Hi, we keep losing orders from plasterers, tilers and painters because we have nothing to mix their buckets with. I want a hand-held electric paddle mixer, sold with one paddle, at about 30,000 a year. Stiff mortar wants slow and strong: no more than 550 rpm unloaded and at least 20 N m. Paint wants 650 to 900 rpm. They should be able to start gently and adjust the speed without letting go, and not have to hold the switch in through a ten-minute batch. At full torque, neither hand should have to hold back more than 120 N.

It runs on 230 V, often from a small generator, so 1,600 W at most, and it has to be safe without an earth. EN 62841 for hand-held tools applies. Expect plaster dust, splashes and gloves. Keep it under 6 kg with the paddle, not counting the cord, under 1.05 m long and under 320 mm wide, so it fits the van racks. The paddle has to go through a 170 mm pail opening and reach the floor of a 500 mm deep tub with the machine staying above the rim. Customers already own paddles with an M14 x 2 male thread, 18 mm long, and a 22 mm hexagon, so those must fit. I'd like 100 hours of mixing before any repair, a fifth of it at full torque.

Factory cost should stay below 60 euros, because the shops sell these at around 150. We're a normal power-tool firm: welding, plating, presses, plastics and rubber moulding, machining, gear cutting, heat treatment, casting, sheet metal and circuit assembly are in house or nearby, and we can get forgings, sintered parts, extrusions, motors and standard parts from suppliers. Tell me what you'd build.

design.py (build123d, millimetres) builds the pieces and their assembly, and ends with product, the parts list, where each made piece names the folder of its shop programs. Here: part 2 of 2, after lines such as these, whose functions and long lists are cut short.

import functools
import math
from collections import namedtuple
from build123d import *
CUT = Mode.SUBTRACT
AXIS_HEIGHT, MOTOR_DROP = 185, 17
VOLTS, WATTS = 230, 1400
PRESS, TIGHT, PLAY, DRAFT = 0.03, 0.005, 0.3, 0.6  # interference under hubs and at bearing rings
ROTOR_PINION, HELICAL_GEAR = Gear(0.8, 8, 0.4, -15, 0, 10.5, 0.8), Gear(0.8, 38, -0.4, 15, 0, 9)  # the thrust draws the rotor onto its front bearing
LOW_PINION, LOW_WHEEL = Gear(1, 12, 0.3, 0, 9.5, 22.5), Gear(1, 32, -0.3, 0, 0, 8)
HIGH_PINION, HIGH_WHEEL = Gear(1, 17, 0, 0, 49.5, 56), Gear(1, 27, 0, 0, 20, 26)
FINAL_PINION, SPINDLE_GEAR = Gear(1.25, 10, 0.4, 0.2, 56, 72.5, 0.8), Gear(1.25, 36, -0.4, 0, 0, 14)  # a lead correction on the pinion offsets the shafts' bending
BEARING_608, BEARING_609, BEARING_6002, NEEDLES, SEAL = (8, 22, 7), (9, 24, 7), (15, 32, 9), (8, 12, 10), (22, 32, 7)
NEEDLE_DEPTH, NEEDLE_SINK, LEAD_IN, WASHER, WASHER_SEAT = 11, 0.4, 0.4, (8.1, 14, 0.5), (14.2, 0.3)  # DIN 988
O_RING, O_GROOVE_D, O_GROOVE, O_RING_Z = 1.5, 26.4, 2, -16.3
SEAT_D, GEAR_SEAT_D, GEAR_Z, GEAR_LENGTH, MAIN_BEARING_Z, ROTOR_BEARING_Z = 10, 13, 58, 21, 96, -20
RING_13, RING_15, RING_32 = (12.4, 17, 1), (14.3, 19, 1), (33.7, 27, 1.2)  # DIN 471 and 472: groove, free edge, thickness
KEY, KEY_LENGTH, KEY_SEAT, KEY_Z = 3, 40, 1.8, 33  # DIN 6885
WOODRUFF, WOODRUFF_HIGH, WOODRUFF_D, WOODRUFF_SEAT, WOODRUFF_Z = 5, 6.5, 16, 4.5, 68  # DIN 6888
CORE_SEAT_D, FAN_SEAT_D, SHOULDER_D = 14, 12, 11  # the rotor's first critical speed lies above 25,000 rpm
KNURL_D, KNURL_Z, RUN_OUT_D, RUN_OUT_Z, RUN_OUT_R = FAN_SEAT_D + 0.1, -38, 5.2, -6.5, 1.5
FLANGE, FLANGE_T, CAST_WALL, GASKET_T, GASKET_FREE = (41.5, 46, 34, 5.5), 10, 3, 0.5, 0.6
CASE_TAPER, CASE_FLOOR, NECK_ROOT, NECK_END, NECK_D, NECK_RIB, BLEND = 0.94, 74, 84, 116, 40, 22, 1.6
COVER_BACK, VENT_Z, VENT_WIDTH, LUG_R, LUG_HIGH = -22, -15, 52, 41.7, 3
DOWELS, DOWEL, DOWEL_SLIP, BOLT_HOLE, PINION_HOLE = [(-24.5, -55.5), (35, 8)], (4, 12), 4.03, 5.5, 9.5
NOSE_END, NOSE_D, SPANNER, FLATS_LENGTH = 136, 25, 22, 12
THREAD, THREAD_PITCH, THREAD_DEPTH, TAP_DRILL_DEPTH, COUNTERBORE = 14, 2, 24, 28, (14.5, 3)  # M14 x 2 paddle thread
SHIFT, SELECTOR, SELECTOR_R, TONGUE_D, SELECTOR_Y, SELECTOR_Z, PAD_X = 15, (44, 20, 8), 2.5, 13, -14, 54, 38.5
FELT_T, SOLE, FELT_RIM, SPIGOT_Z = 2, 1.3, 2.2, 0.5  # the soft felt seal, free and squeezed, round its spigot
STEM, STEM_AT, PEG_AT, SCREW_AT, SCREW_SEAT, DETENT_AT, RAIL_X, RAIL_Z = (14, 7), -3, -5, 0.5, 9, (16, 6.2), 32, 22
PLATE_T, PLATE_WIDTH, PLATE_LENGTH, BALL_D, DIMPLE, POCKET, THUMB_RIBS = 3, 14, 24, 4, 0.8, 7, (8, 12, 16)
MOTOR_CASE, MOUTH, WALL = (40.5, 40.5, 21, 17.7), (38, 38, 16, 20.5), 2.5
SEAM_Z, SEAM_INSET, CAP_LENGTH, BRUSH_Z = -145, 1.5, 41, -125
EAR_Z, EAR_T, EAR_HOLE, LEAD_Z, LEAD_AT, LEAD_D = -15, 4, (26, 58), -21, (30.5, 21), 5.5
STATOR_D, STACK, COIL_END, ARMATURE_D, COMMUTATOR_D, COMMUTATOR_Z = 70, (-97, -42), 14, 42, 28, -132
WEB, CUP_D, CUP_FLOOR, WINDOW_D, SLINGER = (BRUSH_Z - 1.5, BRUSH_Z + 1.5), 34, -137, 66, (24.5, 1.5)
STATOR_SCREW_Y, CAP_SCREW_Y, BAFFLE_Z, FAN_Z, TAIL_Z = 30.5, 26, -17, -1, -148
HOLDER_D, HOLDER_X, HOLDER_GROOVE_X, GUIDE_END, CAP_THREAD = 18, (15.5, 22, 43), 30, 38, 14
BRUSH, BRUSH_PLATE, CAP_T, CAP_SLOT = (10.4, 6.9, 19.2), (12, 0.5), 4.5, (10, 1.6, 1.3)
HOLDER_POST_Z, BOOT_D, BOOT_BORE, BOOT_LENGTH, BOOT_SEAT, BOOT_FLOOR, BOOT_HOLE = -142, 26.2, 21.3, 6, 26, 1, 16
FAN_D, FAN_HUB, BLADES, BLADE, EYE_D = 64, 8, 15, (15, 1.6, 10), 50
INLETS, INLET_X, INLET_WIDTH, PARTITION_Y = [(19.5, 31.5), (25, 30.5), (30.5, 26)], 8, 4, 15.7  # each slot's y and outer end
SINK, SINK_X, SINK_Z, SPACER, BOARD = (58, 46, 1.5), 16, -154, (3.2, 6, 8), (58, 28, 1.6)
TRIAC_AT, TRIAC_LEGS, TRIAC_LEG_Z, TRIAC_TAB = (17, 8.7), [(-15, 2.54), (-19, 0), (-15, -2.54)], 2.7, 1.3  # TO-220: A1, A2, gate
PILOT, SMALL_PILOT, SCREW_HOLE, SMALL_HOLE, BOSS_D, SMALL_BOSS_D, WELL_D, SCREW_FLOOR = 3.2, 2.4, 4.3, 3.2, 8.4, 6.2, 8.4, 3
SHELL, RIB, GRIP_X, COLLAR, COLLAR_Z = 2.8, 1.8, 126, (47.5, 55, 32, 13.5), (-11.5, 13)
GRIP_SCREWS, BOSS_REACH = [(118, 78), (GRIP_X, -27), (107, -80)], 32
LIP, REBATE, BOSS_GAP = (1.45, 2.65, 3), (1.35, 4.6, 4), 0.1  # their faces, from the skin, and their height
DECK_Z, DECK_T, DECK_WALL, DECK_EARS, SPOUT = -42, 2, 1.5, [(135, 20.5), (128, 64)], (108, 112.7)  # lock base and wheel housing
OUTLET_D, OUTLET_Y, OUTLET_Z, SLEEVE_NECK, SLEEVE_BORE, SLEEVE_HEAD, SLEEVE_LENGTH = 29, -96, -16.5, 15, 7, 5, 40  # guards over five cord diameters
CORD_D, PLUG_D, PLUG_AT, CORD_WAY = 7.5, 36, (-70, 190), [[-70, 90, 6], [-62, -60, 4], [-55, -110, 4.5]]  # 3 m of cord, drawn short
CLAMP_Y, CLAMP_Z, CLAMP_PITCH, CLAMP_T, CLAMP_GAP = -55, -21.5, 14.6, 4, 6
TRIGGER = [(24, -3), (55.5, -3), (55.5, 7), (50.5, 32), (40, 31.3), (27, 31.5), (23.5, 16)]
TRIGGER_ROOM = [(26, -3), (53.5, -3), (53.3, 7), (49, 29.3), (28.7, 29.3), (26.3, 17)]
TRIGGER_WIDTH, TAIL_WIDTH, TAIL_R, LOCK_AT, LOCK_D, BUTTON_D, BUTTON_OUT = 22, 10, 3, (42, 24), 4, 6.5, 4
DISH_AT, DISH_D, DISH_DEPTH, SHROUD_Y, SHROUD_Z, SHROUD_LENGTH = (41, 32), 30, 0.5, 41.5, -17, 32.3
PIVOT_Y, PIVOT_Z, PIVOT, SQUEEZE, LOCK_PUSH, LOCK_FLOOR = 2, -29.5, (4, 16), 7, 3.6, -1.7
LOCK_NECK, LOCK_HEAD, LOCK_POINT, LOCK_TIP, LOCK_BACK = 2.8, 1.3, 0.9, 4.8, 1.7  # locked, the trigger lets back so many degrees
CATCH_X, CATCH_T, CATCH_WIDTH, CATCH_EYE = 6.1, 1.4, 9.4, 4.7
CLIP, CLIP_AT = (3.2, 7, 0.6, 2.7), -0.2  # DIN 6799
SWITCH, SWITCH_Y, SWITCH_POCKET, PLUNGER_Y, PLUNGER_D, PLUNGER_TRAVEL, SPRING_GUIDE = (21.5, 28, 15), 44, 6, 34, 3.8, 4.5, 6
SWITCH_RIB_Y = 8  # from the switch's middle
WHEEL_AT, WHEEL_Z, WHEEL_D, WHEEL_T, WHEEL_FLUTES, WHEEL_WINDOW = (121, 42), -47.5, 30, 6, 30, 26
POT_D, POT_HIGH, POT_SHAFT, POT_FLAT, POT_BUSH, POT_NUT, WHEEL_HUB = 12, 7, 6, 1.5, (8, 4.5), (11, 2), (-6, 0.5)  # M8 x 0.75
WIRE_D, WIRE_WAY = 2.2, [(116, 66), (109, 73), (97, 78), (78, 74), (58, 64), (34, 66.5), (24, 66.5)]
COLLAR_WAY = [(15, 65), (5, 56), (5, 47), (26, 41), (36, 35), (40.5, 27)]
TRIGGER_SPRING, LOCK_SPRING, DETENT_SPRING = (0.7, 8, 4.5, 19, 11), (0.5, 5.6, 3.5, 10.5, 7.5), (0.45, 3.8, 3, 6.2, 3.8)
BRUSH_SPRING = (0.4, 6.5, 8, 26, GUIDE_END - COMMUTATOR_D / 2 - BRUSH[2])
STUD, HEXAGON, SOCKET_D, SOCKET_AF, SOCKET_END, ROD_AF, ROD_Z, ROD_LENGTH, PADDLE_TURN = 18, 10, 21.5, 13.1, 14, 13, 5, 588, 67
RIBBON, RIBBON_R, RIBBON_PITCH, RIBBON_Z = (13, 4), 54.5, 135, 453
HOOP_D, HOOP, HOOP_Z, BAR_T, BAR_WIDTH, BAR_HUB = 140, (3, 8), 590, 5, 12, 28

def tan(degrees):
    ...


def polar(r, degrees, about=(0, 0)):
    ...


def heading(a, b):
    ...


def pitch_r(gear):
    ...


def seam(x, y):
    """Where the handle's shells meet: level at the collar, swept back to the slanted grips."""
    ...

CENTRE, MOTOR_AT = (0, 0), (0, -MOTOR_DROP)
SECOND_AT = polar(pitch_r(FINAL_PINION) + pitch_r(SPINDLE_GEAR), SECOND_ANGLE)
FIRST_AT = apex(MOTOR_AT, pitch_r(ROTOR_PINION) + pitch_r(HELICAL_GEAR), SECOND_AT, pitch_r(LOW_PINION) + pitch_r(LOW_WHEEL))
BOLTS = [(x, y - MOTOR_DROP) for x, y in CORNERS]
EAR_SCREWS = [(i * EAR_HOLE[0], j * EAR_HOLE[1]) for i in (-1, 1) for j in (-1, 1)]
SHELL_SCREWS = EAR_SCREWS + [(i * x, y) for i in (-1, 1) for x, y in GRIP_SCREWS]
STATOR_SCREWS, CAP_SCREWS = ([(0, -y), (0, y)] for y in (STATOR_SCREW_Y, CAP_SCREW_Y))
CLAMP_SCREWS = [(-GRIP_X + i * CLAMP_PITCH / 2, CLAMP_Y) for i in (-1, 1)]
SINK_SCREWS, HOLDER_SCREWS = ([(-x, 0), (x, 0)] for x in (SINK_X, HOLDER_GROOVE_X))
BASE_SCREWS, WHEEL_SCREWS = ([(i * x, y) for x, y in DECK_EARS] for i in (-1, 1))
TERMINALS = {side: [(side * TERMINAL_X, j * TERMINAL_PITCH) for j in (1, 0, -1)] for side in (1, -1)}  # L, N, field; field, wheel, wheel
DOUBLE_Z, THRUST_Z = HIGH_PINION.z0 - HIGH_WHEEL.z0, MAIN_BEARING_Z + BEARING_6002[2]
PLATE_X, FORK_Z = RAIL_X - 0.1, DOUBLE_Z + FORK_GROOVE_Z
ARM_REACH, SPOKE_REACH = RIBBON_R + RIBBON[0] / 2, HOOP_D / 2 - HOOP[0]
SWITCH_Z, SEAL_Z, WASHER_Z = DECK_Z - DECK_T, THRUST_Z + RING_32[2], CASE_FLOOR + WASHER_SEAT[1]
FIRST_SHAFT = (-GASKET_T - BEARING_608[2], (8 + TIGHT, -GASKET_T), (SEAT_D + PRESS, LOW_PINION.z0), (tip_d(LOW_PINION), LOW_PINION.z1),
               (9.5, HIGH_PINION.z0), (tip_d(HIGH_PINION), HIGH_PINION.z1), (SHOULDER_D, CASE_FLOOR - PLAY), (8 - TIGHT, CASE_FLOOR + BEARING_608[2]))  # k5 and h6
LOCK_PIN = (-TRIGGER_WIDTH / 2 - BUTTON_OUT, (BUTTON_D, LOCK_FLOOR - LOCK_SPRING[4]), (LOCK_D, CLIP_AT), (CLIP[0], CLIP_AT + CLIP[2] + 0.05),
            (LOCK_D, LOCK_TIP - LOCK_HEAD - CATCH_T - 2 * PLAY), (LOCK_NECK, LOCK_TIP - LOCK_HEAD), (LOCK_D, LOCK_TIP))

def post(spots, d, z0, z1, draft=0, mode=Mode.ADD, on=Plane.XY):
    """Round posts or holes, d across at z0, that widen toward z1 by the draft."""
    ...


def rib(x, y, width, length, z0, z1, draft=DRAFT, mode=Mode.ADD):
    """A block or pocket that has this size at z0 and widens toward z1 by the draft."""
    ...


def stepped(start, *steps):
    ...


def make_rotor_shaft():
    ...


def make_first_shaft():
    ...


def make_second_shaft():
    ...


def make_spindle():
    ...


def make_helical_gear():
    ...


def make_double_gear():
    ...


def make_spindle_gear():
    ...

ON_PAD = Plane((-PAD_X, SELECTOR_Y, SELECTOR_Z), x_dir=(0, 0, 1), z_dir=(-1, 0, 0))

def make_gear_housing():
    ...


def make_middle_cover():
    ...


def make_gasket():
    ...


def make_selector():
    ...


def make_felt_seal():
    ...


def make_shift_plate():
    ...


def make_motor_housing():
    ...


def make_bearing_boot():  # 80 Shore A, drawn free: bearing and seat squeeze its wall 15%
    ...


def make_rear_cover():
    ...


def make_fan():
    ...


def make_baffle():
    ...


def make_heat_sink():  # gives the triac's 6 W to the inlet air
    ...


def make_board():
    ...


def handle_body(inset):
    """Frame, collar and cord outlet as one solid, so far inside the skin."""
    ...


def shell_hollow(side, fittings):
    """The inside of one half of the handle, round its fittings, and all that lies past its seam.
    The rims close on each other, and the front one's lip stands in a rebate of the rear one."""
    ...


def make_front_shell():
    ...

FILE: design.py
def rear_hollow():
    with BuildPart() as fittings:
        for side in (-1, 1):  # ribs keep the switch in its pocket, and the trigger's pivot in its seats
            rib(-GRIP_X, SWITCH_Y + side * SWITCH_RIB_Y, 30, RIB, SWITCH_Z - SWITCH[2] - 0.1, -80)
            rib(-GRIP_X + side * (TAIL_WIDTH / 2 + 1.6), PIVOT_Y, RIB, 8, PIVOT_Z - PIVOT[0] / 2 - PLAY, -80)
        for spot in SHELL_SCREWS:
            z = seam(*spot) + (-EAR_T / 2 if spot in EAR_SCREWS else EAR_T / 2 - BOSS_GAP)
            post([spot], BOSS_D, z, z - BOSS_REACH, 1)
            post([spot], PILOT, z, z - BOSS_REACH, -DRAFT, CUT)
    return shell_hollow(-1, fittings.part)


def make_rear_shell():
    with BuildPart() as shell:
        add(handle_body(0))
        add(rear_hollow(), mode=CUT)
    return shell.part


def trigger_room():
    """The trigger is open only at its back. Inside are the lock pin's guide, and a cross for spring and plunger."""
    side, y, seat, top = TRIGGER_WIDTH / 2, PLUNGER_Y - PIVOT_Y, DECK_Z + TRIGGER_SPRING[4] - PIVOT_Z, TRIGGER[3][1]
    with BuildPart() as room:
        with BuildSketch(Plane.YZ):
            Polygon(TRIGGER_ROOM, align=None)
        extrude(amount=side, both=True)
        rib(0, y, TRIGGER_WIDTH - 4, 60, -TAIL_R, top, -DRAFT, Mode.INTERSECT)
        rib(CLIP_AT - 0.08 - side / 2, LOCK_AT[0], side, BUTTON_D + 3, LOCK_AT[1] - BUTTON_D / 2 - 1.5, top, mode=CUT)
        rib(0, y, TRIGGER_WIDTH, 1.4, seat, top, mode=CUT)
        rib(-0.3, y, 1.4, 12, seat, top, mode=CUT)
    return room.part


def make_trigger():
    side = TRIGGER_WIDTH / 2
    with BuildPart() as trigger:
        with BuildSketch(Plane.YZ) as button:
            Polygon(TRIGGER, align=None)
            for corners, r in (((2, 4), 30), ((3, 5, 6), 4), ((0, 1), 1.2)):
                fillet([button.vertices().sort_by_distance((*TRIGGER[k], 0))[0] for k in corners], r)
        extrude(amount=side, both=True, taper=DRAFT)
        fillet(trigger.edges().group_by(Axis.X)[0] + trigger.edges().group_by(Axis.X)[-1], 0.8)
        post([DISH_AT], DISH_D, DISH_DEPTH - side, -side, 30, CUT, Plane.YZ)  # for the thumb
        # Tail with two pivots, and the lock pin's bore
        with BuildSketch(Plane.YZ):
            SlotCenterPoint((TRIGGER_ROOM[0][0] / 2, 0), CENTRE, 2 * TAIL_R)
        extrude(amount=TAIL_WIDTH / 2, both=True, taper=DRAFT)
        post([CENTRE], PIVOT[0], -PIVOT[1] / 2, PIVOT[1] / 2, on=Plane.YZ)
        add(trigger_room(), mode=CUT)
        post([LOCK_AT], BUTTON_D + 0.2, LOCK_FLOOR - LOCK_SPRING[4] + LOCK_PUSH, -side, DRAFT, CUT, Plane.YZ)
        post([LOCK_AT], LOCK_SPRING[1] + 0.2, LOCK_FLOOR, -side, DRAFT, CUT, Plane.YZ)
        post([LOCK_AT], LOCK_D + 0.2, -side, 0, mode=CUT, on=Plane.YZ)
    return trigger.part


def deck(outline, screws, origin):
    """A plate with an ear for each screw."""
    with BuildPart() as plate:
        with BuildSketch():
            add(outline)
            for spot in (Vector(s) - origin for s in screws):
                SlotCenterPoint(spot / 2, spot, SMALL_BOSS_D + 0.8)
                with Locations(spot):
                    Circle(SMALL_HOLE / 2, mode=CUT)
        extrude(amount=-DECK_T)
    return plate.part


def over_base(point, angle):
    """Where a point of the squeezed trigger lies over the lock base: y and z."""
    return polar(math.hypot(*point), heading(CENTRE, point) - angle, (PIVOT_Y - SWITCH_Y, PIVOT_Z - DECK_Z))


def catch_eye():
    """A keyhole: the lock pin's head passes the funnel, and only its neck lodges in the notch."""
    eye, notch, back = over_base(LOCK_AT, SQUEEZE), over_base(LOCK_AT, SQUEEZE - LOCK_BACK), CATCH_X + CATCH_T / 2
    with BuildPart() as hole:
        post([eye], CATCH_EYE, back + 0.1, back - 2, on=Plane.YZ)
        post([notch], LOCK_NECK + 0.2, back + 0.1, back - 2, on=Plane.YZ)
        post([eye], CATCH_EYE, back - 0.4, back - 2, 35, on=Plane.YZ)
    return hole.part

def make_lock_base():  # seats and covers the switch, stops the trigger, and reaches into it with the lock's catch
    (y, z), (stop_y, stop_z) = over_base(LOCK_AT, SQUEEZE), over_base((TRIGGER[1][0] - 1.1, -TAIL_R), SQUEEZE)
    width, length, plunger = SWITCH[0] + PLAY, SWITCH[1] + PLAY, [(0, PLUNGER_Y - SWITCH_Y)]
    plate = deck(Rectangle(width + 2 * DECK_WALL, length + 2 * DECK_WALL), BASE_SCREWS, (-GRIP_X, SWITCH_Y))
    with BuildPart() as base:
        rib(CATCH_X, y, CATCH_T - 0.1, CATCH_WIDTH, z + CATCH_WIDTH / 2, 0)
        fillet(base.edges().group_by(Axis.Z)[-1].sort_by(Axis.Y)[-1], 4)
        add(catch_eye(), mode=CUT)
        rib(CATCH_X - 0.6, y, 3.4, CATCH_WIDTH + 0.6, z - CATCH_WIDTH / 2, 0)
        add(plate)
        rib(0, 0, width + 2 * DECK_WALL, length + 2 * DECK_WALL, -DECK_T, -DECK_T - SWITCH_POCKET, -1)
        rib(0, 0, width, length, -DECK_T, -DECK_T - SWITCH_POCKET, 2, CUT)
        rib(0, stop_y, TRIGGER_WIDTH - 2, RIB, stop_z, 0)
        post(plunger, PLUNGER_D + 2.4, SPRING_GUIDE, 0, DRAFT)
        post(plunger, PLUNGER_D + PLAY, TRIGGER_SPRING[4], -DECK_T, DRAFT, CUT)
    return base.part


def make_lock_pin():
    with BuildPart() as pin:
        stepped(*LOCK_PIN)
        fillet(pin.edges().group_by(Axis.Z)[0], 1)
        chamfer(pin.edges().group_by(Axis.Z)[-1], LOCK_POINT)
    return pin.part


def flatted_shaft(d, z0, z1, mode=Mode.ADD):
    with BuildSketch(Plane.XY.offset(z0)) as section:
        Circle(d / 2)
        split(bisect_by=Plane.YZ.offset(POT_FLAT), keep=Keep.BOTTOM)
    extrude(section.sketch, z1 - z0, mode=mode)


def make_speed_wheel():
    with BuildPart() as wheel:
        with BuildSketch():
            Circle(WHEEL_D / 2)
            with PolarLocations(WHEEL_D / 2 + 0.4, WHEEL_FLUTES):
                Circle(1, mode=CUT)
        extrude(amount=WHEEL_T / 2, both=True)
        post([CENTRE], WHEEL_D - 5, -1, WHEEL_T / 2, 2, CUT)
        for end in WHEEL_HUB:
            post([CENTRE], POT_SHAFT + 2.4, end, -2, 2)
        flatted_shaft(POT_SHAFT - 0.05, *WHEEL_HUB, CUT)
    return wheel.part


def make_wheel_housing():  # carries the potentiometer, and drains what comes in at the wheel out through its window
    room = WHEEL_D + 1.2
    with BuildPart() as housing:
        add(deck(Face(Wire.make_circle(room / 2 + DECK_WALL)), WHEEL_SCREWS, WHEEL_AT))
        post([CENTRE], room + 2 * DECK_WALL, -DECK_T, -2 * DECK_T - WHEEL_T, -1)
        post([CENTRE], room, -DECK_T, -2 * DECK_T - WHEEL_T, 1, CUT)
        split(bisect_by=Plane.YZ.offset(SPOUT[1] - WHEEL_AT[0]))
        rib(SPOUT[1] - WHEEL_AT[0], 0, 2 * (SPOUT[1] - SPOUT[0]), WHEEL_WINDOW - PLAY, 0, -DECK_T, 0)
        for side in (-1, 1):  # keep the potentiometer from turning
            rib(0, side * (POT_D + DECK_WALL + PLAY) / 2, 8, DECK_WALL, 2, 0)
        Hole(POT_BUSH[0] / 2 + 0.1)
    return housing.part


def make_cord_sleeve():
    with BuildPart() as sleeve:
        stepped(-SHELL - 2, (SLEEVE_NECK + 4, -SHELL), (SLEEVE_NECK, 0), (OUTLET_D - 1, SLEEVE_HEAD))
        fillet(sleeve.edges().group_by(Axis.Z)[-1], 3)
        post([CENTRE], SLEEVE_NECK + 3, SLEEVE_HEAD, SLEEVE_LENGTH, -4.5)  # tapers, to bend with the cord
        Hole(SLEEVE_BORE / 2)
    return sleeve.part


def make_cord_clamp():
    with BuildPart() as clamp:
        with BuildSketch():
            SlotCenterToCenter(CLAMP_PITCH, 6.6)
            with GridLocations(CLAMP_PITCH, 0, 2, 1):
                Circle(SMALL_HOLE / 2, mode=CUT)
        extrude(amount=CLAMP_T)
    return clamp.part


def make_spring(wire, outer, coils, free, fitted):
    return make_ring(outer - 2 * wire, outer, fitted)


# Paddle


def make_paddle_end():
    with BuildPart() as end:
        with BuildSketch():
            RegularPolygon(SPANNER / 2, 6, major_radius=False)
        extrude(amount=HEXAGON)
        stepped(-STUD, (THREAD, -THREAD_PITCH), (THREAD - 0.65 * THREAD_PITCH, 0))
        post([CENTRE], SOCKET_D, HEXAGON, SOCKET_END)
        with BuildSketch(Plane.XY.offset(ROD_Z)):  # the socket centres the rod and takes its torque
            RegularPolygon(SOCKET_AF / 2, 6, major_radius=False)
        extrude(amount=SOCKET_END, mode=CUT)
    return end.part


def make_rod():
    with BuildPart() as rod:
        with BuildSketch():
            RegularPolygon(ROD_AF / 2, 6, major_radius=False)
        extrude(amount=ROD_LENGTH)
    return rod.part


def make_ribbon():
    with BuildPart() as ribbon:
        with BuildSketch(Plane.XZ), Locations((RIBBON_R, 0)):
            Rectangle(*RIBBON)
        sweep(path=Edge.make_helix(RIBBON_PITCH, RIBBON_PITCH, RIBBON_R), is_frenet=True)
    return ribbon.part


def make_cross_bar(reach):
    with BuildPart() as bar:
        with BuildSketch() as outline:
            Circle(BAR_HUB / 2)
            with PolarLocations(0, 2):
                Rectangle(reach, BAR_WIDTH, align=Align.MIN)
            Circle(reach, mode=Mode.INTERSECT)
            fillet([v for v in outline.vertices() if abs(v.Y) > 0.1], BAR_T / 2)
            RegularPolygon((ROD_AF + PLAY) / 2, 6, major_radius=False, mode=CUT)
        extrude(amount=BAR_T / 2, both=True)
    return bar.part


def make_hoop():
    return make_ring(HOOP_D - 2 * HOOP[0], HOOP_D, HOOP[1])


# Bought parts


def make_ring(bore, outside, high):
    with BuildPart() as ring:
        post([CENTRE], outside, 0, high)
        if bore:
            Hole(bore / 2)
    return ring.part


def make_bearing(bore, outside, width):
    """Inner and outer ring."""
    return make_ring(bore, bore + 0.32 * (outside - bore), width), make_ring(bore + 0.36 * (outside - bore), outside, width)


def make_clip(groove, edge, thickness, gap=2):
    with BuildPart() as clip:
        add(make_ring(*sorted((groove, edge)), thickness))
        rib(10, 0, 20, gap, 0, thickness, 0, CUT)
    return clip.part


def make_screw(d, length, head=None):
    """Pan head with cross recess; a tapping screw unless the head is given."""
    across, high = head or (1.9 * d, 0.83 * d)
    point = 0.12 * d if head else 0.8 * d
    with BuildPart() as screw:
        stepped(point - length, (d, 0), (across, high))
        fillet(screw.edges().group_by(Axis.Z)[-1], 0.45 * d)
        post([CENTRE], d, point - length, -length, -45 if head else -26.5)
        for size in ((d, d / 4), (d / 4, d)):
            rib(0, 0, *size, high / 2, high, 0, CUT)
    return screw.part


def make_key():
    with BuildPart() as key:
        with BuildSketch(Plane.YZ):
            SlotOverall(KEY_LENGTH, KEY, rotation=90)
        extrude(amount=KEY)
    return key.part


def make_woodruff_key():
    with BuildPart() as key:
        post([(WOODRUFF_D / 2, 0)], WOODRUFF_D, -WOODRUFF / 2, WOODRUFF / 2, on=Plane.XZ)
        split(bisect_by=Plane.YZ.offset(WOODRUFF_HIGH), keep=Keep.BOTTOM)
    return key.part


def make_stator():
    with BuildPart() as stator:
        stepped(STACK[0] - COIL_END, (62, STACK[1] + COIL_END))
        rib(0, 0, 14, STATOR_D, STACK[0] - COIL_END, 0, 0, CUT)
        post([CENTRE], STATOR_D, *STACK)
        rib(0, 0, 22, 50, *STACK, 0, CUT)
        post([CENTRE], ARMATURE_D + 1, BRUSH_Z, 0, mode=CUT)
        post(STATOR_SCREWS, SCREW_HOLE, *STACK, mode=CUT)
    return stator.part


def make_armature():
    back = TAIL_Z + BEARING_608[2] + 1
    with BuildPart() as armature:
        stepped(COMMUTATOR_Z, (COMMUTATOR_D, STACK[0] - COIL_END), (37, STACK[0]), (ARMATURE_D, STACK[1]), (37, STACK[1] + COIL_END))
        stepped(back, (SLINGER[0], back + SLINGER[1]), (CORE_SEAT_D + 3, FAN_Z - FAN_HUB))  # insulating sleeve, with a flange over the rear bearing
        post([CENTRE], CORE_SEAT_D, TAIL_Z, KNURL_Z - COVER_BACK, mode=CUT)
        post([CENTRE], FAN_SEAT_D, TAIL_Z, 0, mode=CUT)
    return armature.part


def make_brush_holder():
    with BuildPart() as holder:
        body = HOLDER_D + 3 * PRESS
        stepped(HOLDER_X[0], (HOLDER_D - 3, HOLDER_X[1]), (body, HOLDER_GROOVE_X - 1), (HOLDER_D - 2, HOLDER_GROOVE_X + 1), (body, HOLDER_X[2]))
        post([CENTRE], CAP_THREAD, GUIDE_END, HOLDER_X[2], mode=CUT)
        rib(0, 0, BRUSH[0] + 0.2, BRUSH[1] + 0.2, 0, HOLDER_X[2], 0, CUT)
    return holder.part


def make_brush_cap():  # lies flush in its holder, and clamps the brush's end plate on the brass guide
    with BuildPart() as cap:
        post([CENTRE], CAP_THREAD, -CAP_T, 0)
        chamfer(cap.edges().group_by(Axis.Z)[-1], 0.5)
        rib(0, 0, *CAP_SLOT[:2], -CAP_SLOT[2], 0, 0, CUT)
    return cap.part


def make_triac():
    with BuildPart() as triac:
        rib(-5, 0, 15.6, 10, 0, TRIAC_TAB, 0)
        rib(-8.2, 0, 9.2, 10, 0, 4.5, 0)
        for x, y in TRIAC_LEGS:  # staggered, and bent up through the board
            rib(x + 3.7, y, 8, 0.8, TRIAC_LEG_Z - 0.3, TRIAC_LEG_Z + 0.3, 0)
            rib(x, y, 0.6, 0.8, TRIAC_LEG_Z, SPACER[2] + BOARD[2] + 0.8, 0)
        Hole(1.85)
    return triac.part


def make_switch():
    with BuildPart() as switch:
        Box(*SWITCH, align=(Align.CENTER, Align.CENTER, Align.MAX))
        post([(0, PLUNGER_Y - SWITCH_Y)], PLUNGER_D + 0.2, 0, -6 - PLUNGER_TRAVEL, mode=CUT)
    return switch.part


def make_pot_shaft():
    with BuildPart() as shaft:
        tip, shoulder = (DECK_Z - WHEEL_Z - z for z in WHEEL_HUB)
        stepped(-4, (POT_SHAFT + 2, -2), (POT_SHAFT, shoulder))
        flatted_shaft(POT_SHAFT, shoulder, tip)
    return shaft.part


def make_pot():
    with BuildPart() as pot:
        rib(0, 0, POT_D, POT_D, -POT_HIGH, 0, 0)
        stepped(0, POT_BUSH)
        post([CENTRE], POT_SHAFT + 2.1, -4.05, -1.95, mode=CUT)
        post([CENTRE], POT_SHAFT + 0.1, -2, POT_BUSH[1], mode=CUT)
    return pot.part


def make_pot_nut():
    with BuildPart() as nut:
        with BuildSketch():
            RegularPolygon(POT_NUT[0] / 2, 6, major_radius=False)
            Circle(POT_BUSH[0] / 2, mode=CUT)
        extrude(amount=POT_NUT[1])
    return nut.part


def make_plug():
    with BuildPart() as plug:
        stepped(0, (12, 18), (24, 30), (PLUG_D, 48))
        post([(-9.5, 0), (9.5, 0)], 4.8, 48, 67)  # CEE 7/17
    return plug.part


def meshing(driver, centre, turn, wheel, wheel_centre):
    """The angle at which a wheel's gaps face the teeth of its driver."""
    return heading(wheel_centre, centre) + (180 - driver.teeth * (turn - heading(centre, wheel_centre))) / wheel.teeth


def at(frame, *point):
    return list((frame * Pos(*point)).position)


if __name__ == "__main__":
    tool, over = Pos(0, 0, AXIS_HEIGHT) * Plane.YZ.location, Rot(0, 180, 0)
    motor = tool * Pos(*MOTOR_AT, COVER_BACK)
    handle = motor * Pos(0, 0, EAR_Z)
    lead = 180 / (LOW_PINION.teeth + LOW_WHEEL.teeth)  # both change pairs stand ready to mesh
    first_turn, second_turn = heading(FIRST_AT, SECOND_AT) + lead, heading(SECOND_AT, FIRST_AT) + lead
    helical_z = LOW_PINION.z0 - HELICAL_GEAR.z1
    twist = math.degrees((helical_z - ROTOR_PINION.z0) * tan(ROTOR_PINION.helix) / pitch_r(ROTOR_PINION))
    rotor = tool * Pos(*MOTOR_AT)
    first, second = tool * Pos(*FIRST_AT) * Rot(Z=first_turn), tool * Pos(*SECOND_AT) * Rot(Z=second_turn)
    helical = tool * Pos(*FIRST_AT, helical_z) * Rot(Z=meshing(ROTOR_PINION, MOTOR_AT, twist, HELICAL_GEAR, FIRST_AT))
    spindle = tool * Rot(Z=meshing(FINAL_PINION, SECOND_AT, second_turn, SPINDLE_GEAR, CENTRE) + 90)
    paddle = tool * Pos(Z=NOSE_END) * Rot(Z=PADDLE_TURN)
    pad = tool * ON_PAD.location
    ball = pad * Pos(*DETENT_AT, BALL_D / 2 - DIMPLE)
    trigger, switch = handle * Pos(-GRIP_X, PIVOT_Y, PIVOT_Z), handle * Pos(-GRIP_X, SWITCH_Y, SWITCH_Z)
    lock = trigger * Pos(0, *LOCK_AT) * Rot(0, 90, 0)
    plunger = handle * Pos(-GRIP_X, PLUNGER_Y, DECK_Z)
    pot = handle * Pos(*WHEEL_AT, DECK_Z) * over
    sleeve = handle * Pos(-GRIP_X, OUTLET_Y, OUTLET_Z) * Rot(90, 0, 0)
    plug = Pos(*PLUG_AT, PLUG_D / 2) * Rot(-90, 0, 0)
    sink = motor * Pos(Z=SINK_Z) * over
    triac, board = sink * Pos(*TRIAC_AT, SINK[2]), sink * Pos(Z=SINK[2] + SPACER[2])
    brushes = [motor * Pos(Z=BRUSH_Z) * Rot(0, a, 0) for a in (-90, 90)]
    (inner_608, outer_608), (inner_609, outer_609), (inner_6002, outer_6002) = (make_bearing(*b) for b in (BEARING_608, BEARING_609, BEARING_6002))
    seats_608 = [first * Pos(Z=CASE_FLOOR), first * Pos(Z=FIRST_SHAFT[0]), motor * Pos(Z=TAIL_Z)]
    seats_needle = [second * Pos(Z=CASE_FLOOR + NEEDLE_SINK), *(p * Pos(Z=-GASKET_T - NEEDLE_SINK - NEEDLES[2]) for p in (second, tool))]
    needles, dowel, ribbon = make_ring(NEEDLES[0] + 0.04, *NEEDLES[1:]), make_ring(0, DOWEL[0] + 2 * TIGHT, DOWEL[1]), make_ribbon()
    bolt, stator_screw, screw = make_screw(4.8, 45), make_screw(3.9, 70), make_screw(3.9, 16)
    small_screw, clamp_screw, board_screw = make_screw(2.9, 9.5), make_screw(2.9, 13), make_screw(2.9, 19)
    washer, spacer, brush_plate = make_ring(*WASHER), make_ring(*SPACER), make_ring(0, *BRUSH_PLATE)
    holder, brush_cap, brush_spring = make_brush_holder(), make_brush_cap(), make_spring(*BRUSH_SPRING)
    brush = Box(*BRUSH, align=(Align.CENTER, Align.CENTER, Align.MIN))

    assembly = Compound(children=[
        tool * make_gear_housing(),  # Gear housing-1
        tool * Pos(Z=-GASKET_T / 2) * make_gasket(),  # Gasket-1
        tool * make_middle_cover(),  # Middle cover-1
        *[tool * Pos(*p, -DOWEL[1] / 2) * dowel for p in DOWELS],  # Dowel
        *[tool * Pos(*p, FLANGE_T) * bolt for p in BOLTS],  # Gearbox screw
        spindle * make_spindle(),  # Spindle-1
        spindle * Pos(Z=GEAR_Z) * make_spindle_gear(),  # Spindle gear-1
        spindle * Pos(GEAR_SEAT_D / 2 - WOODRUFF_SEAT, 0, WOODRUFF_Z) * make_woodruff_key(),  # Woodruff key-1
        spindle * Pos(Z=GEAR_Z - RING_13[2]) * make_clip(*RING_13),  # Gear circlip-1
        spindle * Pos(Z=MAIN_BEARING_Z - RING_15[2]) * make_clip(*RING_15),  # Spindle circlip-1
        tool * Pos(Z=THRUST_Z) * make_clip(*RING_32, 6),  # Bore circlip-1
        tool * Pos(Z=MAIN_BEARING_Z) * inner_6002,  # Bearing 6002 inner-1
        tool * Pos(Z=MAIN_BEARING_Z) * outer_6002,  # Bearing 6002 outer-1
        tool * Pos(Z=SEAL_Z) * make_ring(SEAL[0], SEAL[1] + 0.2, SEAL[2]),  # Oil seal-1
        second * make_second_shaft(),  # Second shaft-1
        *[second * Pos(Z=z) * washer for z in (WASHER_Z - WASHER[2], -GASKET_T)],  # Thrust washer
        second * Pos(SEAT_D / 2 - KEY_SEAT, 0, KEY_Z) * make_key(),  # Feather key-1
        second * Pos(Z=DOUBLE_Z) * make_double_gear(),  # Double gear-1
        first * make_first_shaft(),  # First shaft-1
        helical * make_helical_gear(),  # Helical gear-1
        *[p * inner_608 for p in seats_608],  # Bearing 608 inner
        *[p * outer_608 for p in seats_608],  # Bearing 608 outer
        *[p * needles for p in seats_needle],  # Needle bearing
        tool * Pos(*SECOND_AT, FORK_Z) * make_shift_plate(),  # Shift plate-1
        pad * make_selector(),  # Selector-1

        pad * Pos(Z=SOLE / 2) * make_felt_seal(),  # Felt seal-1

        pad * Pos(SCREW_AT, 0, PLATE_X - PAD_X + SCREW_SEAT) * make_screw(3, 12, (5.6, 2.4)),  # Selector screw-1
        ball * Sphere(BALL_D / 2),  # Detent ball-1
        ball * Pos(Z=BALL_D / 2) * make_spring(*DETENT_SPRING),  # Detent spring-1
        rotor * make_rotor_shaft(),  # Rotor shaft-1
        rotor * Pos(Z=ROTOR_BEARING_Z) * inner_609,  # Bearing 609 inner-1
        rotor * Pos(Z=ROTOR_BEARING_Z) * outer_609,  # Bearing 609 outer-1
        rotor * Pos(Z=O_RING_Z) * Torus((BEARING_609[1] + O_RING) / 2, O_RING / 2),  # Bearing O-ring-1
        motor * make_armature(),  # Armature-1
        motor * Pos(Z=FAN_Z) * make_fan(),  # Fan-1
        motor * Pos(Z=BAFFLE_Z) * make_baffle(),  # Baffle-1
        motor * make_stator(),  # Stator-1
        *[motor * Pos(*p, STACK[1]) * stator_screw for p in STATOR_SCREWS],  # Stator screw
        motor * make_motor_housing(),  # Motor housing-1
        motor * Pos(Z=TAIL_Z) * make_bearing_boot(),  # Bearing boot-1
        *[p * holder for p in brushes],  # Brush holder
        *[p * Pos(Z=COMMUTATOR_D / 2) * brush for p in brushes],  # Carbon brush
        *[p * Pos(Z=COMMUTATOR_D / 2 + BRUSH[2]) * brush_spring for p in brushes],  # Brush spring
        *[p * Pos(Z=GUIDE_END) * brush_plate for p in brushes],  # Brush end plate
        *[p * Pos(Z=HOLDER_X[2]) * brush_cap for p in brushes],  # Brush cap
        motor * Pos(Z=SEAM_Z) * make_rear_cover(),  # Rear cover-1
        *[motor * Pos(*p, SEAM_Z - SCREW_FLOOR) * over * screw for p in CAP_SCREWS],  # Cover screw
        handle * make_front_shell(),  # Front handle shell-1
        handle * make_rear_shell(),  # Rear handle shell-1
        *[handle * Pos(*p, seam(*p) + EAR_T / 2 + SCREW_FLOOR) * screw for p in SHELL_SCREWS],  # Handle screw
        trigger * make_trigger(),  # Trigger-1
        plunger * make_spring(*TRIGGER_SPRING),  # Trigger spring-1
        switch * Pos(Z=DECK_T) * make_lock_base(),  # Lock base-1
        switch * make_switch(),  # Switch-1
        plunger * Pos(Z=-6 - DECK_T) * make_ring(0, PLUNGER_D, 6 + DECK_T + TRIGGER_SPRING[4]),  # Switch plunger-1
        lock * make_lock_pin(),  # Lock pin-1
        lock * Pos(Z=LOCK_FLOOR - LOCK_SPRING[4]) * make_spring(*LOCK_SPRING),  # Lock spring-1
        lock * Pos(Z=CLIP_AT) * Rot(Z=180) * make_clip(*CLIP),  # Lock clip-1
        handle * Pos(*WHEEL_AT, DECK_Z) * make_wheel_housing(),  # Wheel housing-1
        *[handle * Pos(*p, SWITCH_Z) * over * small_screw for p in BASE_SCREWS + WHEEL_SCREWS],  # Small screw
        pot * make_pot(),  # Potentiometer-1
        pot * make_pot_shaft(),  # Potentiometer shaft-1
        pot * Pos(Z=DECK_T) * make_pot_nut(),  # Potentiometer nut-1
        handle * Pos(*WHEEL_AT, WHEEL_Z) * Rot(Z=180) * make_speed_wheel(),  # Speed wheel-1
        sleeve * make_cord_sleeve(),  # Cord sleeve-1
        handle * Pos(-GRIP_X, CLAMP_Y, CLAMP_Z - CLAMP_T) * make_cord_clamp(),  # Cord clamp-1
        *[handle * Pos(*p, CLAMP_Z - CLAMP_T) * over * clamp_screw for p in CLAMP_SCREWS],  # Clamp screw
        sink * make_heat_sink(),  # Heat sink-1
        triac * make_triac(),  # Triac-1
        *[sink * Pos(*p, SINK[2]) * spacer for p in SINK_SCREWS],  # Board spacer
        board * make_board(),  # Speed board-1
        *[board * Pos(*p, BOARD[2]) * board_screw for p in SINK_SCREWS],  # Board screw
        *[motor * Pos(*p, HOLDER_POST_Z - 0.5) * over * small_screw for p in HOLDER_SCREWS],  # Small screw
        triac * Pos(Z=TRIAC_TAB) * small_screw,  # Small screw-7
        plug * make_plug(),  # Plug-1
        paddle * make_paddle_end(),  # Paddle end-1
        paddle * Pos(Z=ROD_Z) * make_rod(),  # Paddle rod-1
        paddle * Pos(Z=RIBBON_Z) * Rot(X=180) * make_cross_bar(ARM_REACH),  # Upper cross bar-1
        paddle * Pos(Z=RIBBON_Z + RIBBON_PITCH) * make_cross_bar(SPOKE_REACH),  # Lower cross bar-1
        *[paddle * Pos(Z=RIBBON_Z) * Rot(Z=a) * ribbon for a in (0, 180)],  # Ribbon
        paddle * Pos(Z=HOOP_Z - HOOP[1] / 2) * make_hoop(),  # Paddle ring-1
    ])

    fore, aft, far, near = [1, 0, 0], [-1, 0, 0], [0, 1, 0], [0, -1, 0]
    nylon, gear_steel, grey, black = "PA6-GF30 V0", "case-hardening steel 16MnCr5", "#666666 plastic", "black plastic"
    brush_unit = ("Carbon brush", "Brush spring", "Brush end plate")
    pot_unit = {"bought": "sealed potentiometer 500k linear 250 V with M8 bush and 6 mm plastic D shaft", "material": "PA6", "finish": black}

    def made(material, finish, *names, **more):
        return {n: {"folder": n.lower().replace(" ", "_"), "material": material, "finish": finish, **more} for n in names}

    def thread(male, d, pitch, z0, z1):
        return [{"male": male, "d": d, "pitch": pitch, "from": [0, 0, z0], "to": [0, 0, z1]}]

    def copies(name, count, start=1):
        return [f"{name}-{k}" for k in range(start, start + count)]

    def rings(size, k=1):
        return [f"Bearing {size} inner-{k}", f"Bearing {size} outer-{k}"]

    def put(names, way, travel, **more):
        return {"put": [names] if isinstance(names, str) else names, "from": way, "travel": travel, **more}

    def lead_wire(colour, *points, d=WIRE_D):
        ways = [list((Vector(b) - Vector(a)).normalized()) for a, b in zip([points[0], *points], [*points[1:], points[-1]])]
        return {"d": d, "finish": colour, "through": [["frame", p, w] for p, w in zip(points, ways)]}

    def to_board(side, k, terminal):
        """Through its hole in the web, and round the heat sink's end to a screw terminal."""
        (x, y), (u, v) = polar(1.4, 120 * k - 40, LEAD_AT), TERMINALS[-side][terminal]
        way = [(side * x, y, WEB[1] + 3), (side * x, y, WEB[0] - 3), (side * x, y - 3, HOLDER_POST_Z)]
        return [at(motor, *p) for p in way] + [at(board, u - side * out, v, z) for out, z in ((8.5, -11), (8.5, 2), (4, 5))]

    def from_grip(side, k, terminal):
        """Through the forks of the upper bar, round the inside of the collar, through the housing's wall and along the stator."""
        (x, y), z = polar(1.4, 120 * k - 40, LEAD_AT), LEAD_Z + (0.5 - k) * WIRE_D
        way = [*((u, v, z) for u, v in COLLAR_WAY), (41, y, z), (x + 1, y, z), (x, y, STACK[1]), (x, y, STACK[0])]
        return ([at(handle, side * u, v, seam(u, v) + 5 - WIRE_D * k) for u, v in WIRE_WAY]
                + [at(motor, side * u, v, w) for u, v, w in way] + to_board(side, k, terminal))

    cord_end, coil_z, terminal_z = at(handle, -GRIP_X, CLAMP_Y + 6, CLAMP_Z + CLAMP_GAP / 2), STACK[0] - COIL_END, -SWITCH_POCKET - 3
    cables = [lead_wire("black rubber", at(plug, 0, 0, 0), *CORD_WAY, *[at(sleeve, 0, 0, z) for z in (SLEEVE_LENGTH + 14, SLEEVE_LENGTH, -8)], cord_end, d=CORD_D)]
    for k, (side, colour) in enumerate(((-1, "brown plastic"), (1, "blue plastic"))):
        cables += [
            lead_wire(colour, cord_end, at(handle, 8 * side - GRIP_X, -27, -33), at(handle, 3 * side - GRIP_X, PIVOT_Y, -44),
                      at(switch, 5 * side, -SWITCH[1] / 2, terminal_z)),
            lead_wire(colour, *[at(switch, 6.5 + 2.5 * side, SWITCH[1] / 2 + y, terminal_z) for y in (0, 4)], *from_grip(-1, k, k)),
            lead_wire("white plastic", *[at(pot, -POT_D / 2 - x, y, -4 + 1.5 * side) for x, y in ((0, 2.5 * side), (2.5, 9), (-3, 17))], *from_grip(1, k, k + 1), d=1.6),
            lead_wire("red plastic", at(motor, side * 22, 16, coil_z), *to_board(side, 2, 1 - side)),
            lead_wire("black plastic", *[at(motor, x * side, 0, z) for x, z in ((26, coil_z), (18, coil_z - 2), (17.5, BRUSH_Z + (HOLDER_D - 3) / 2))], d=1.6)]

    product = {
        "name": "Two-speed paddle mixer",
        "yearly": 30000,
        "stands": False,
        "pieces": {
            **made("aluminium A380", "aluminium", "Gear housing", "Middle cover"),
            **made("card", "card", "Gasket"),
            **made("alloy steel 42CrMo4", "blackened steel", "Spindle", threads=thread(False, THREAD, THREAD_PITCH, NOSE_END, NOSE_END - THREAD_DEPTH)),
            **made(gear_steel, "steel", "Spindle gear", "Second shaft", "Double gear", "First shaft", "Helical gear", "Rotor shaft"),
            **made("steel DC01", "steel", "Shift plate"),
            **made("aluminium 5052-H32", "aluminium", "Heat sink"),
            **made(nylon, grey, "Motor housing", "Rear cover", "Front handle shell", "Rear handle shell"),
            **made(nylon, black, "Selector", "Fan", "Baffle", "Trigger", "Lock base", "Wheel housing", "Cord clamp"),
            **made("PA6 V0", black, "Speed wheel"),
            **made("rubber EPDM", "black rubber", "Cord sleeve"),
            **made("rubber NBR", "black rubber", "Bearing boot"),
            **made("felt", "black felt", "Felt seal"),
            **made("stainless steel 304", "stainless steel", "Lock pin", "Lock spring"),
            **made("spring steel", "steel", "Detent spring", "Trigger spring"),
            **made("FR4", "green plastic", "Speed board"),
            **made("cold-heading steel C10C", "zinc steel", "Paddle end", threads=thread(True, THREAD, THREAD_PITCH, -STUD, -THREAD_PITCH)),
            **made("structural steel S355", "zinc steel", "Paddle rod", "Upper cross bar", "Lower cross bar", "Ribbon", "Paddle ring"),
            **{f"Bearing {size} {ring}": {"bought": f"BEARING {size}"} for size in (608, 609, 6002) for ring in ("inner", "outer")},  # sealed, 2RS
            "Needle bearing": {"bought": "needle bearing HK0810, 8 x 12 x 10", "material": "steel", "finish": "steel"},
            "Thrust washer": {"bought": "hardened shim washer DIN 988 8 x 14 x 0.5", "material": "spring steel", "finish": "steel"},
            "Bearing O-ring": {"bought": "ORING 24x1.5", "material": "rubber NBR"},
            "Oil seal": {"bought": "shaft seal 22 x 32 x 7 NBR", "material": "rubber NBR", "finish": "black rubber"},
            "Gear circlip": {"bought": "circlip DIN 471 13 x 1", "material": "spring steel", "finish": "blackened steel", "flexible": True},
            "Spindle circlip": {"bought": "circlip DIN 471 15 x 1", "material": "spring steel", "finish": "blackened steel", "flexible": True},
            "Bore circlip": {"bought": "circlip DIN 472 32 x 1.2", "material": "spring steel", "finish": "blackened steel", "flexible": True},
            "Feather key": {"bought": "parallel key DIN 6885 A 3 x 3 x 40", "material": "steel", "finish": "steel"},
            "Woodruff key": {"bought": "Woodruff key DIN 6888 5 x 6.5", "material": "steel", "finish": "steel"},
            "Dowel": {"bought": "ISO2338 4x12"},
            "Detent ball": {"bought": "BALL 4", "material": "stainless steel 420"},
            "Lock clip": {"bought": "DIN6799 3.2"},
            "Gearbox screw": {"bought": "TAPPING 4.8x45", "finish": "blackened steel"},
            "Stator screw": {"bought": "TAPPING 3.9x70"},
            "Cover screw": {"bought": "TAPPING 3.9x16", "finish": "blackened steel"},
            "Handle screw": {"bought": "TAPPING 3.9x16", "finish": "blackened steel"},
            "Small screw": {"bought": "TAPPING 2.9x9.5"},
            "Clamp screw": {"bought": "TAPPING 2.9x13"},
            "Board screw": {"bought": "TAPPING 2.9x19"},
            "Board spacer": {"bought": "nylon spacer 3.2 x 6 x 8", "material": "PA6", "finish": "white plastic"},
            "Selector screw": {"bought": "ISO7045 M3x12", "finish": "blackened steel"},  # with a locking patch
            "Stator": {"bought": "universal motor 230 V 1400 W, wound field 70 x 55", "material": "steel", "finish": "steel", "grams": 1050},
            "Armature": {"bought": "armature 42 x 55 with commutator and class II sleeve, built on the maker's shaft, skimmed, and balanced with its fan to G2.5",
                         "material": "steel", "finish": "copper", "grams": 570},
            "Brush holder": {"bought": "brush holder 18 with brass guide and terminal", "material": "bakelite", "finish": black, "grams": 9,
                             "threads": thread(False, CAP_THREAD, 1, HOLDER_X[2], GUIDE_END)},
            "Brush cap": {"bought": "brush holder cap M14 x 1", "material": "bakelite", "finish": black, "threads": thread(True, CAP_THREAD, 1, 0, -CAP_T)},
            **{n: {"bought": "carbon brush 19.2 x 10.4 x 6.9 with pigtail, 3 N spring and brass end plate", "material": m, "finish": f}
               for n, m, f in zip(brush_unit, ("carbon", "spring steel", "brass"), (black, "steel", "brass"))},
            **{n: {"bought": "double-pole plunger switch 12 A 250 V, motor rated, dust-tight, closes at 2 of 4.5 mm", "material": "PA6", "finish": black} for n in ("Switch", "Switch plunger")},
            "Potentiometer": {**pot_unit, "threads": thread(True, POT_BUSH[0], 0.75, 0, POT_BUSH[1])},
            "Potentiometer shaft": pot_unit,
            "Potentiometer nut": {"bought": "panel nut M8 x 0.75", "material": "steel", "finish": "zinc steel", "threads": thread(False, POT_BUSH[0], 0.75, 0, POT_NUT[1])},
            "Triac": {"bought": "triac BTA16-600BW 16 A 600 V, insulated TO-220", "material": "epoxy", "finish": black, "grams": 2},
            "Plug": {"bought": "mains plug CEE 7/17 16 A 250 V on 3 m cord", "material": "PVC", "finish": black, "grams": 50},
        },
        "bodies": {
            "frame": [],  # the brushes slide on as they wear
            "rotor": ["Rotor shaft-1", "Armature-1", "Fan-1", "Bearing 609 inner-1", "Bearing 608 inner-3"],
            "first shaft": ["First shaft-1", "Helical gear-1", *copies("Bearing 608 inner", 2)],
            "second shaft": ["Second shaft-1", "Feather key-1"],
            "double gear": ["Double gear-1"],
            "spindle": ["Spindle-1", "Spindle gear-1", "Woodruff key-1", "Gear circlip-1", "Spindle circlip-1", "Bearing 6002 inner-1",
                        "Paddle end-1", "Paddle rod-1", "Upper cross bar-1", "Lower cross bar-1", *copies("Ribbon", 2), "Paddle ring-1"],
            "selector": ["Selector-1", "Felt seal-1", "Shift plate-1", "Selector screw-1"],
            "detent": ["Detent ball-1"],
            "trigger": ["Trigger-1"],
            "plunger": ["Switch plunger-1"],
            "lock": ["Lock pin-1", "Lock clip-1"],
            "wheel": ["Speed wheel-1", "Potentiometer shaft-1"],
        },
        "joins": [
            *[[n, "Gear housing-1", "press"] for n in ("Bearing 6002 outer-1", "Bearing 608 outer-1", "Needle bearing-1", "Oil seal-1", *copies("Dowel", 2))],
            *[[n, "Middle cover-1", "press"] for n in copies("Needle bearing", 2, 2)],
            *[[n, "Motor housing-1", "press"] for n in ("Bearing boot-1", *copies("Brush holder", 2))],  # a screw locks each holder
            ["Bearing 608 outer-3", "Bearing boot-1", "press"],
            *[[n, "Rotor shaft-1", "press"] for n in ("Armature-1", "Fan-1", "Bearing 609 inner-1", "Bearing 608 inner-3")],
            *[[n, "First shaft-1", "press"] for n in ("Helical gear-1", "Bearing 608 inner-2")],
            ["Bearing 6002 inner-1", "Spindle-1", "press"],
            ["Speed wheel-1", "Potentiometer shaft-1", "press"],
            ["Triac-1", "Speed board-1", "solder"],
            ["Gear circlip-1", "Spindle-1", "snap"], ["Spindle circlip-1", "Spindle-1", "snap"],
            ["Bore circlip-1", "Gear housing-1", "snap"], ["Lock clip-1", "Lock pin-1", "snap"],
            *[[n, "Paddle rod-1", "weld"] for n in ("Paddle end-1", "Upper cross bar-1", "Lower cross bar-1")],  # MAG fillets, in a jig that holds the thread in line with the rod
            *[[n, bar, "weld"] for n in copies("Ribbon", 2) for bar in ("Upper cross bar-1", "Lower cross bar-1")],
            ["Paddle ring-1", "Lower cross bar-1", "weld"],
        ],
        "joints": [
            *[{"name": n, "type": "hinge", "on": "frame", "moves": n, "at": at(p, 0, 0, 0), "axis": fore}
              for n, p in (("rotor", rotor), ("first shaft", first), ("second shaft", second), ("spindle", spindle))],
            {"name": "selector", "type": "slide", "on": "frame", "moves": "selector", "at": at(pad, 0, 0, 0), "axis": aft, "range": [0, SHIFT],
             "holds_by": ["Detent ball-1", "Gear housing-1"]},
            {"name": "double gear", "type": "slide", "on": "second shaft", "moves": "double gear", "at": at(second, 0, 0, FORK_Z), "axis": aft, "range": [0, SHIFT]},
            {"name": "detent", "type": "slide", "on": "selector", "moves": "detent", "at": at(ball, 0, 0, 0), "axis": near, "range": [0, DIMPLE]},
            {"name": "trigger", "type": "hinge", "on": "frame", "moves": "trigger", "at": at(trigger, 0, 0, 0), "axis": near, "range": [0, SQUEEZE]},
            {"name": "plunger", "type": "slide", "on": "frame", "moves": "plunger", "at": at(plunger, 0, 0, 0), "axis": aft, "range": [0, PLUNGER_TRAVEL]},
            {"name": "lock", "type": "slide", "on": "trigger", "moves": "lock", "at": at(lock, 0, 0, 0), "axis": far, "range": [0, LOCK_PUSH],
             "after": {"trigger": SQUEEZE}},  # its neck lodges in the catch and holds the trigger until the next squeeze
            {"name": "wheel", "type": "hinge", "on": "frame", "moves": "wheel", "at": at(pot, 0, 0, 0), "axis": fore, "range": [0, 270],
             "holds_by": ["Potentiometer-1", "Potentiometer shaft-1"]},
        ],
        "stops": [
            *[{"joint": "selector", "at": end, "between": ["Selector-1", "Gear housing-1"]} for end in (0, SHIFT)],
            {"joint": "trigger", "at": 0, "between": ["Trigger-1", "Front handle shell-1"]},
            {"joint": "trigger", "at": SQUEEZE, "between": ["Trigger-1", "Lock base-1"]},
            {"joint": "lock", "at": 0, "between": ["Lock clip-1", "Trigger-1"]},
            {"joint": "lock", "at": LOCK_PUSH, "between": ["Lock pin-1", "Trigger-1"]},
        ],

        "couples": [
            {"follows": "first shaft", "drive": "rotor", "ratio": -ROTOR_PINION.teeth / HELICAL_GEAR.teeth, "between": ["Helical gear-1", "Rotor shaft-1"]},
            # High gear; past neutral the selector meshes the low pair, 12 on 32, in its place
            {"follows": "second shaft", "drive": "first shaft", "ratio": -HIGH_PINION.teeth / HIGH_WHEEL.teeth, "between": ["Double gear-1", "First shaft-1"]},
            {"follows": "spindle", "drive": "second shaft", "ratio": -FINAL_PINION.teeth / SPINDLE_GEAR.teeth, "between": ["Spindle gear-1", "Second shaft-1"]},
            {"follows": "double gear", "drive": "selector", "ratio": 1, "between": ["Double gear-1", "Shift plate-1"]},  # a fork in a groove
        ],
        "followers": [
            {"joint": "detent", "between": ["Detent ball-1", "Gear housing-1"], "toward": -1},
            {"joint": "plunger", "between": ["Switch plunger-1", "Trigger-1"], "toward": -1},
        ],
        "springs": [
            {"copy": "Detent spring-1", "from": ["detent", at(ball, 0, 0, BALL_D / 2)], "to": ["selector", at(pad, *DETENT_AT, POCKET)]},
            {"copy": "Trigger spring-1", "from": ["frame", at(plunger, 0, 0, 0)], "to": ["trigger", at(plunger, 0, 0, TRIGGER_SPRING[4])]},
            {"copy": "Lock spring-1", "from": ["lock", at(lock, 0, 0, LOCK_FLOOR - LOCK_SPRING[4])], "to": ["trigger", at(lock, 0, 0, LOCK_FLOOR)]},
        ],
        "cables": cables,
        "order": [
            {"put": ["Gear housing-1"]},
            put(rings(6002), fore, 30), put("Bore circlip-1", fore, 20), put("Oil seal-1", fore, 15),
            put(rings(608), aft, 90), put("Needle bearing-1", aft, 90), put("Thrust washer-1", aft, 90),
            put("Spindle-1", fore, 135), put("Spindle circlip-1", aft, 115),
            {"put": ["Woodruff key-1"], "path": [list(spindle.x_axis.direction * 6), [-90, 0, 0]]},
            put("Spindle gear-1", aft, 100), put("Gear circlip-1", aft, 80),
            {"group": "first shaft", "steps": [{"put": ["First shaft-1"]}, put("Helical gear-1", aft, 25), put(rings(608, 2), aft, 15)]},
            {"group": "gear set", "steps": [
                {"put": ["Second shaft-1"]}, put("Feather key-1", list(second.x_axis.direction), 10), put("Double gear-1", aft, 70),
                put("Thrust washer-2", aft, 15), put("Shift plate-1", near, 30), put("@first shaft", far, 20)]},
            put("@gear set", aft, 100),
            put("Detent ball-1", near, 10),
            {"group": "selector", "steps": [{"put": ["Selector-1"]}, put("Felt seal-1", far, 20), put("Detent spring-1", far, 20)]},
            put("@selector", near, 20), put("Selector screw-1", near, 25),
            put(copies("Dowel", 2), aft, 20), put("Gasket-1", aft, 20),  # the case is packed with grease here
            {"group": "cover", "steps": [{"put": ["Middle cover-1"]}, put(copies("Needle bearing", 2, 2), fore, 15), put("Bearing O-ring-1", aft, 15)]},
            put("@cover", aft, 25),
            {"group": "rotor", "steps": [  # the core is pressed on bare, then wound and impregnated; with the fan on, the rotor is skimmed and balanced
                {"put": ["Rotor shaft-1"]}, put("Armature-1", fore, 180), put("Fan-1", fore, 50), put(rings(609), fore, 35),
                put(rings(608, 3), aft, 15), put("Bearing boot-1", aft, 15)]},
            put("@rotor", aft, 40, lead=math.tau * pitch_r(ROTOR_PINION) / tan(ROTOR_PINION.helix), at=at(rotor, 0, 0, 0)),
            {"group": "control", "steps": [
                {"put": ["Heat sink-1"]}, put("Triac-1", aft, 20), put("Small screw-7", aft, 20), put(copies("Board spacer", 2), aft, 20), put("Speed board-1", aft, 20)]},
            {"group": "dial", "steps": [
                {"put": ["Wheel housing-1"]}, put(["Potentiometer-1", "Potentiometer shaft-1"], fore, 20), put("Potentiometer nut-1", aft, 20), put("Speed wheel-1", aft, 20)]},
            {"group": "field", "steps": [{"put": ["Motor housing-1"]}, put("Stator-1", fore, 120), put(copies("Stator screw", 2), fore, 120), put("Baffle-1", fore, 30)]},
            {"group": "handle", "steps": [
                {"put": ["Front handle shell-1"]}, put("Trigger-1", aft, 70), put("Lock spring-1", near, 20), put("Lock pin-1", near, 25),
                put("Lock clip-1", aft, 60), put("Trigger spring-1", aft, 40), put("Lock base-1", aft, 60), put(copies("Small screw", 2), aft, 40),
                put(["Switch-1", "Switch plunger-1"], aft, 40), put("@dial", aft, 40), put(copies("Small screw", 2, 3), aft, 40),
                put("Cord sleeve-1", aft, 40), put("Cord clamp-1", aft, 40), put(copies("Clamp screw", 2), aft, 40),
                put("@field", aft, 80), put("Rear handle shell-1", aft, 150), put(copies("Handle screw", len(SHELL_SCREWS)), fore, 70),
                put("Brush holder-1", near, 30), put("Brush holder-2", far, 30), put(copies("Small screw", 2, 5), aft, 30),
                put("@control", aft, 20), put(copies("Board screw", 2), aft, 40)]},
            put("@handle", aft, 160), put(copies("Gearbox screw", 4), fore, 60),
            *[put([f"{n}-{k}" for n in names], way, 35) for k, way in ((1, near), (2, far)) for names in (brush_unit, ["Brush cap"])],
            put("Rear cover-1", aft, 45), put(copies("Cover screw", 2), aft, 60), put("Plug-1", far, 30),  # the plug comes moulded on the cord
            {"group": "paddle", "steps": [
                {"put": ["Paddle rod-1"]}, put("Paddle end-1", aft, 20), put("Upper cross bar-1", fore, 160),
                put("Ribbon-1", fore, 150), put("Ribbon-2", fore, 150, lead=RIBBON_PITCH, at=at(paddle, 0, 0, 0)), put("Lower cross bar-1", fore, 20), put("Paddle ring-1", fore, 20)]},
            put("@paddle", fore, 30),
        ],
        "show": [
            {"move": {"selector": SHIFT}, "seconds": 0.4}, {"move": {"selector": 0}, "seconds": 0.4},
            {"move": {"trigger": SQUEEZE}, "seconds": 0.5}, {"move": {"lock": LOCK_PUSH, "rotor": -1000}, "seconds": 0.5, "steady": True},
            {"move": {"trigger": SQUEEZE - LOCK_BACK, "wheel": 270, "rotor": -7000}, "seconds": 1, "steady": True}, {"move": {"rotor": -36000}, "seconds": 3, "steady": True},
        ],
        "spec": {"volts": VOLTS, "watts": WATTS, "size": [938, None, None], "grams": 5100, "mates": [["Spindle-1", "M14"]],
                 "loads": [{"joint": "spindle", "newton_metres": 25}],
                 "flows": [{"of": "air", "in": at(motor, 2 * INLET_X, INLETS[1][0], SEAM_Z - CAP_LENGTH + WALL), "out": at(rotor, FLANGE[0] - CAST_WALL, 0, (COVER_BACK + VENT_Z) / 2)}],
                 "work": [{"drive": "rotor", "by": "motor", "out": "spindle", "newtons": 14000, "rated": 620},  # in high gear
                          {"drive": "trigger", "by": "finger", "out": "plunger", "travel": 3.5, "newtons": 3},
                          {"drive": "selector", "by": "finger", "out": "double gear", "travel": SHIFT, "newtons": 5}]},
    }
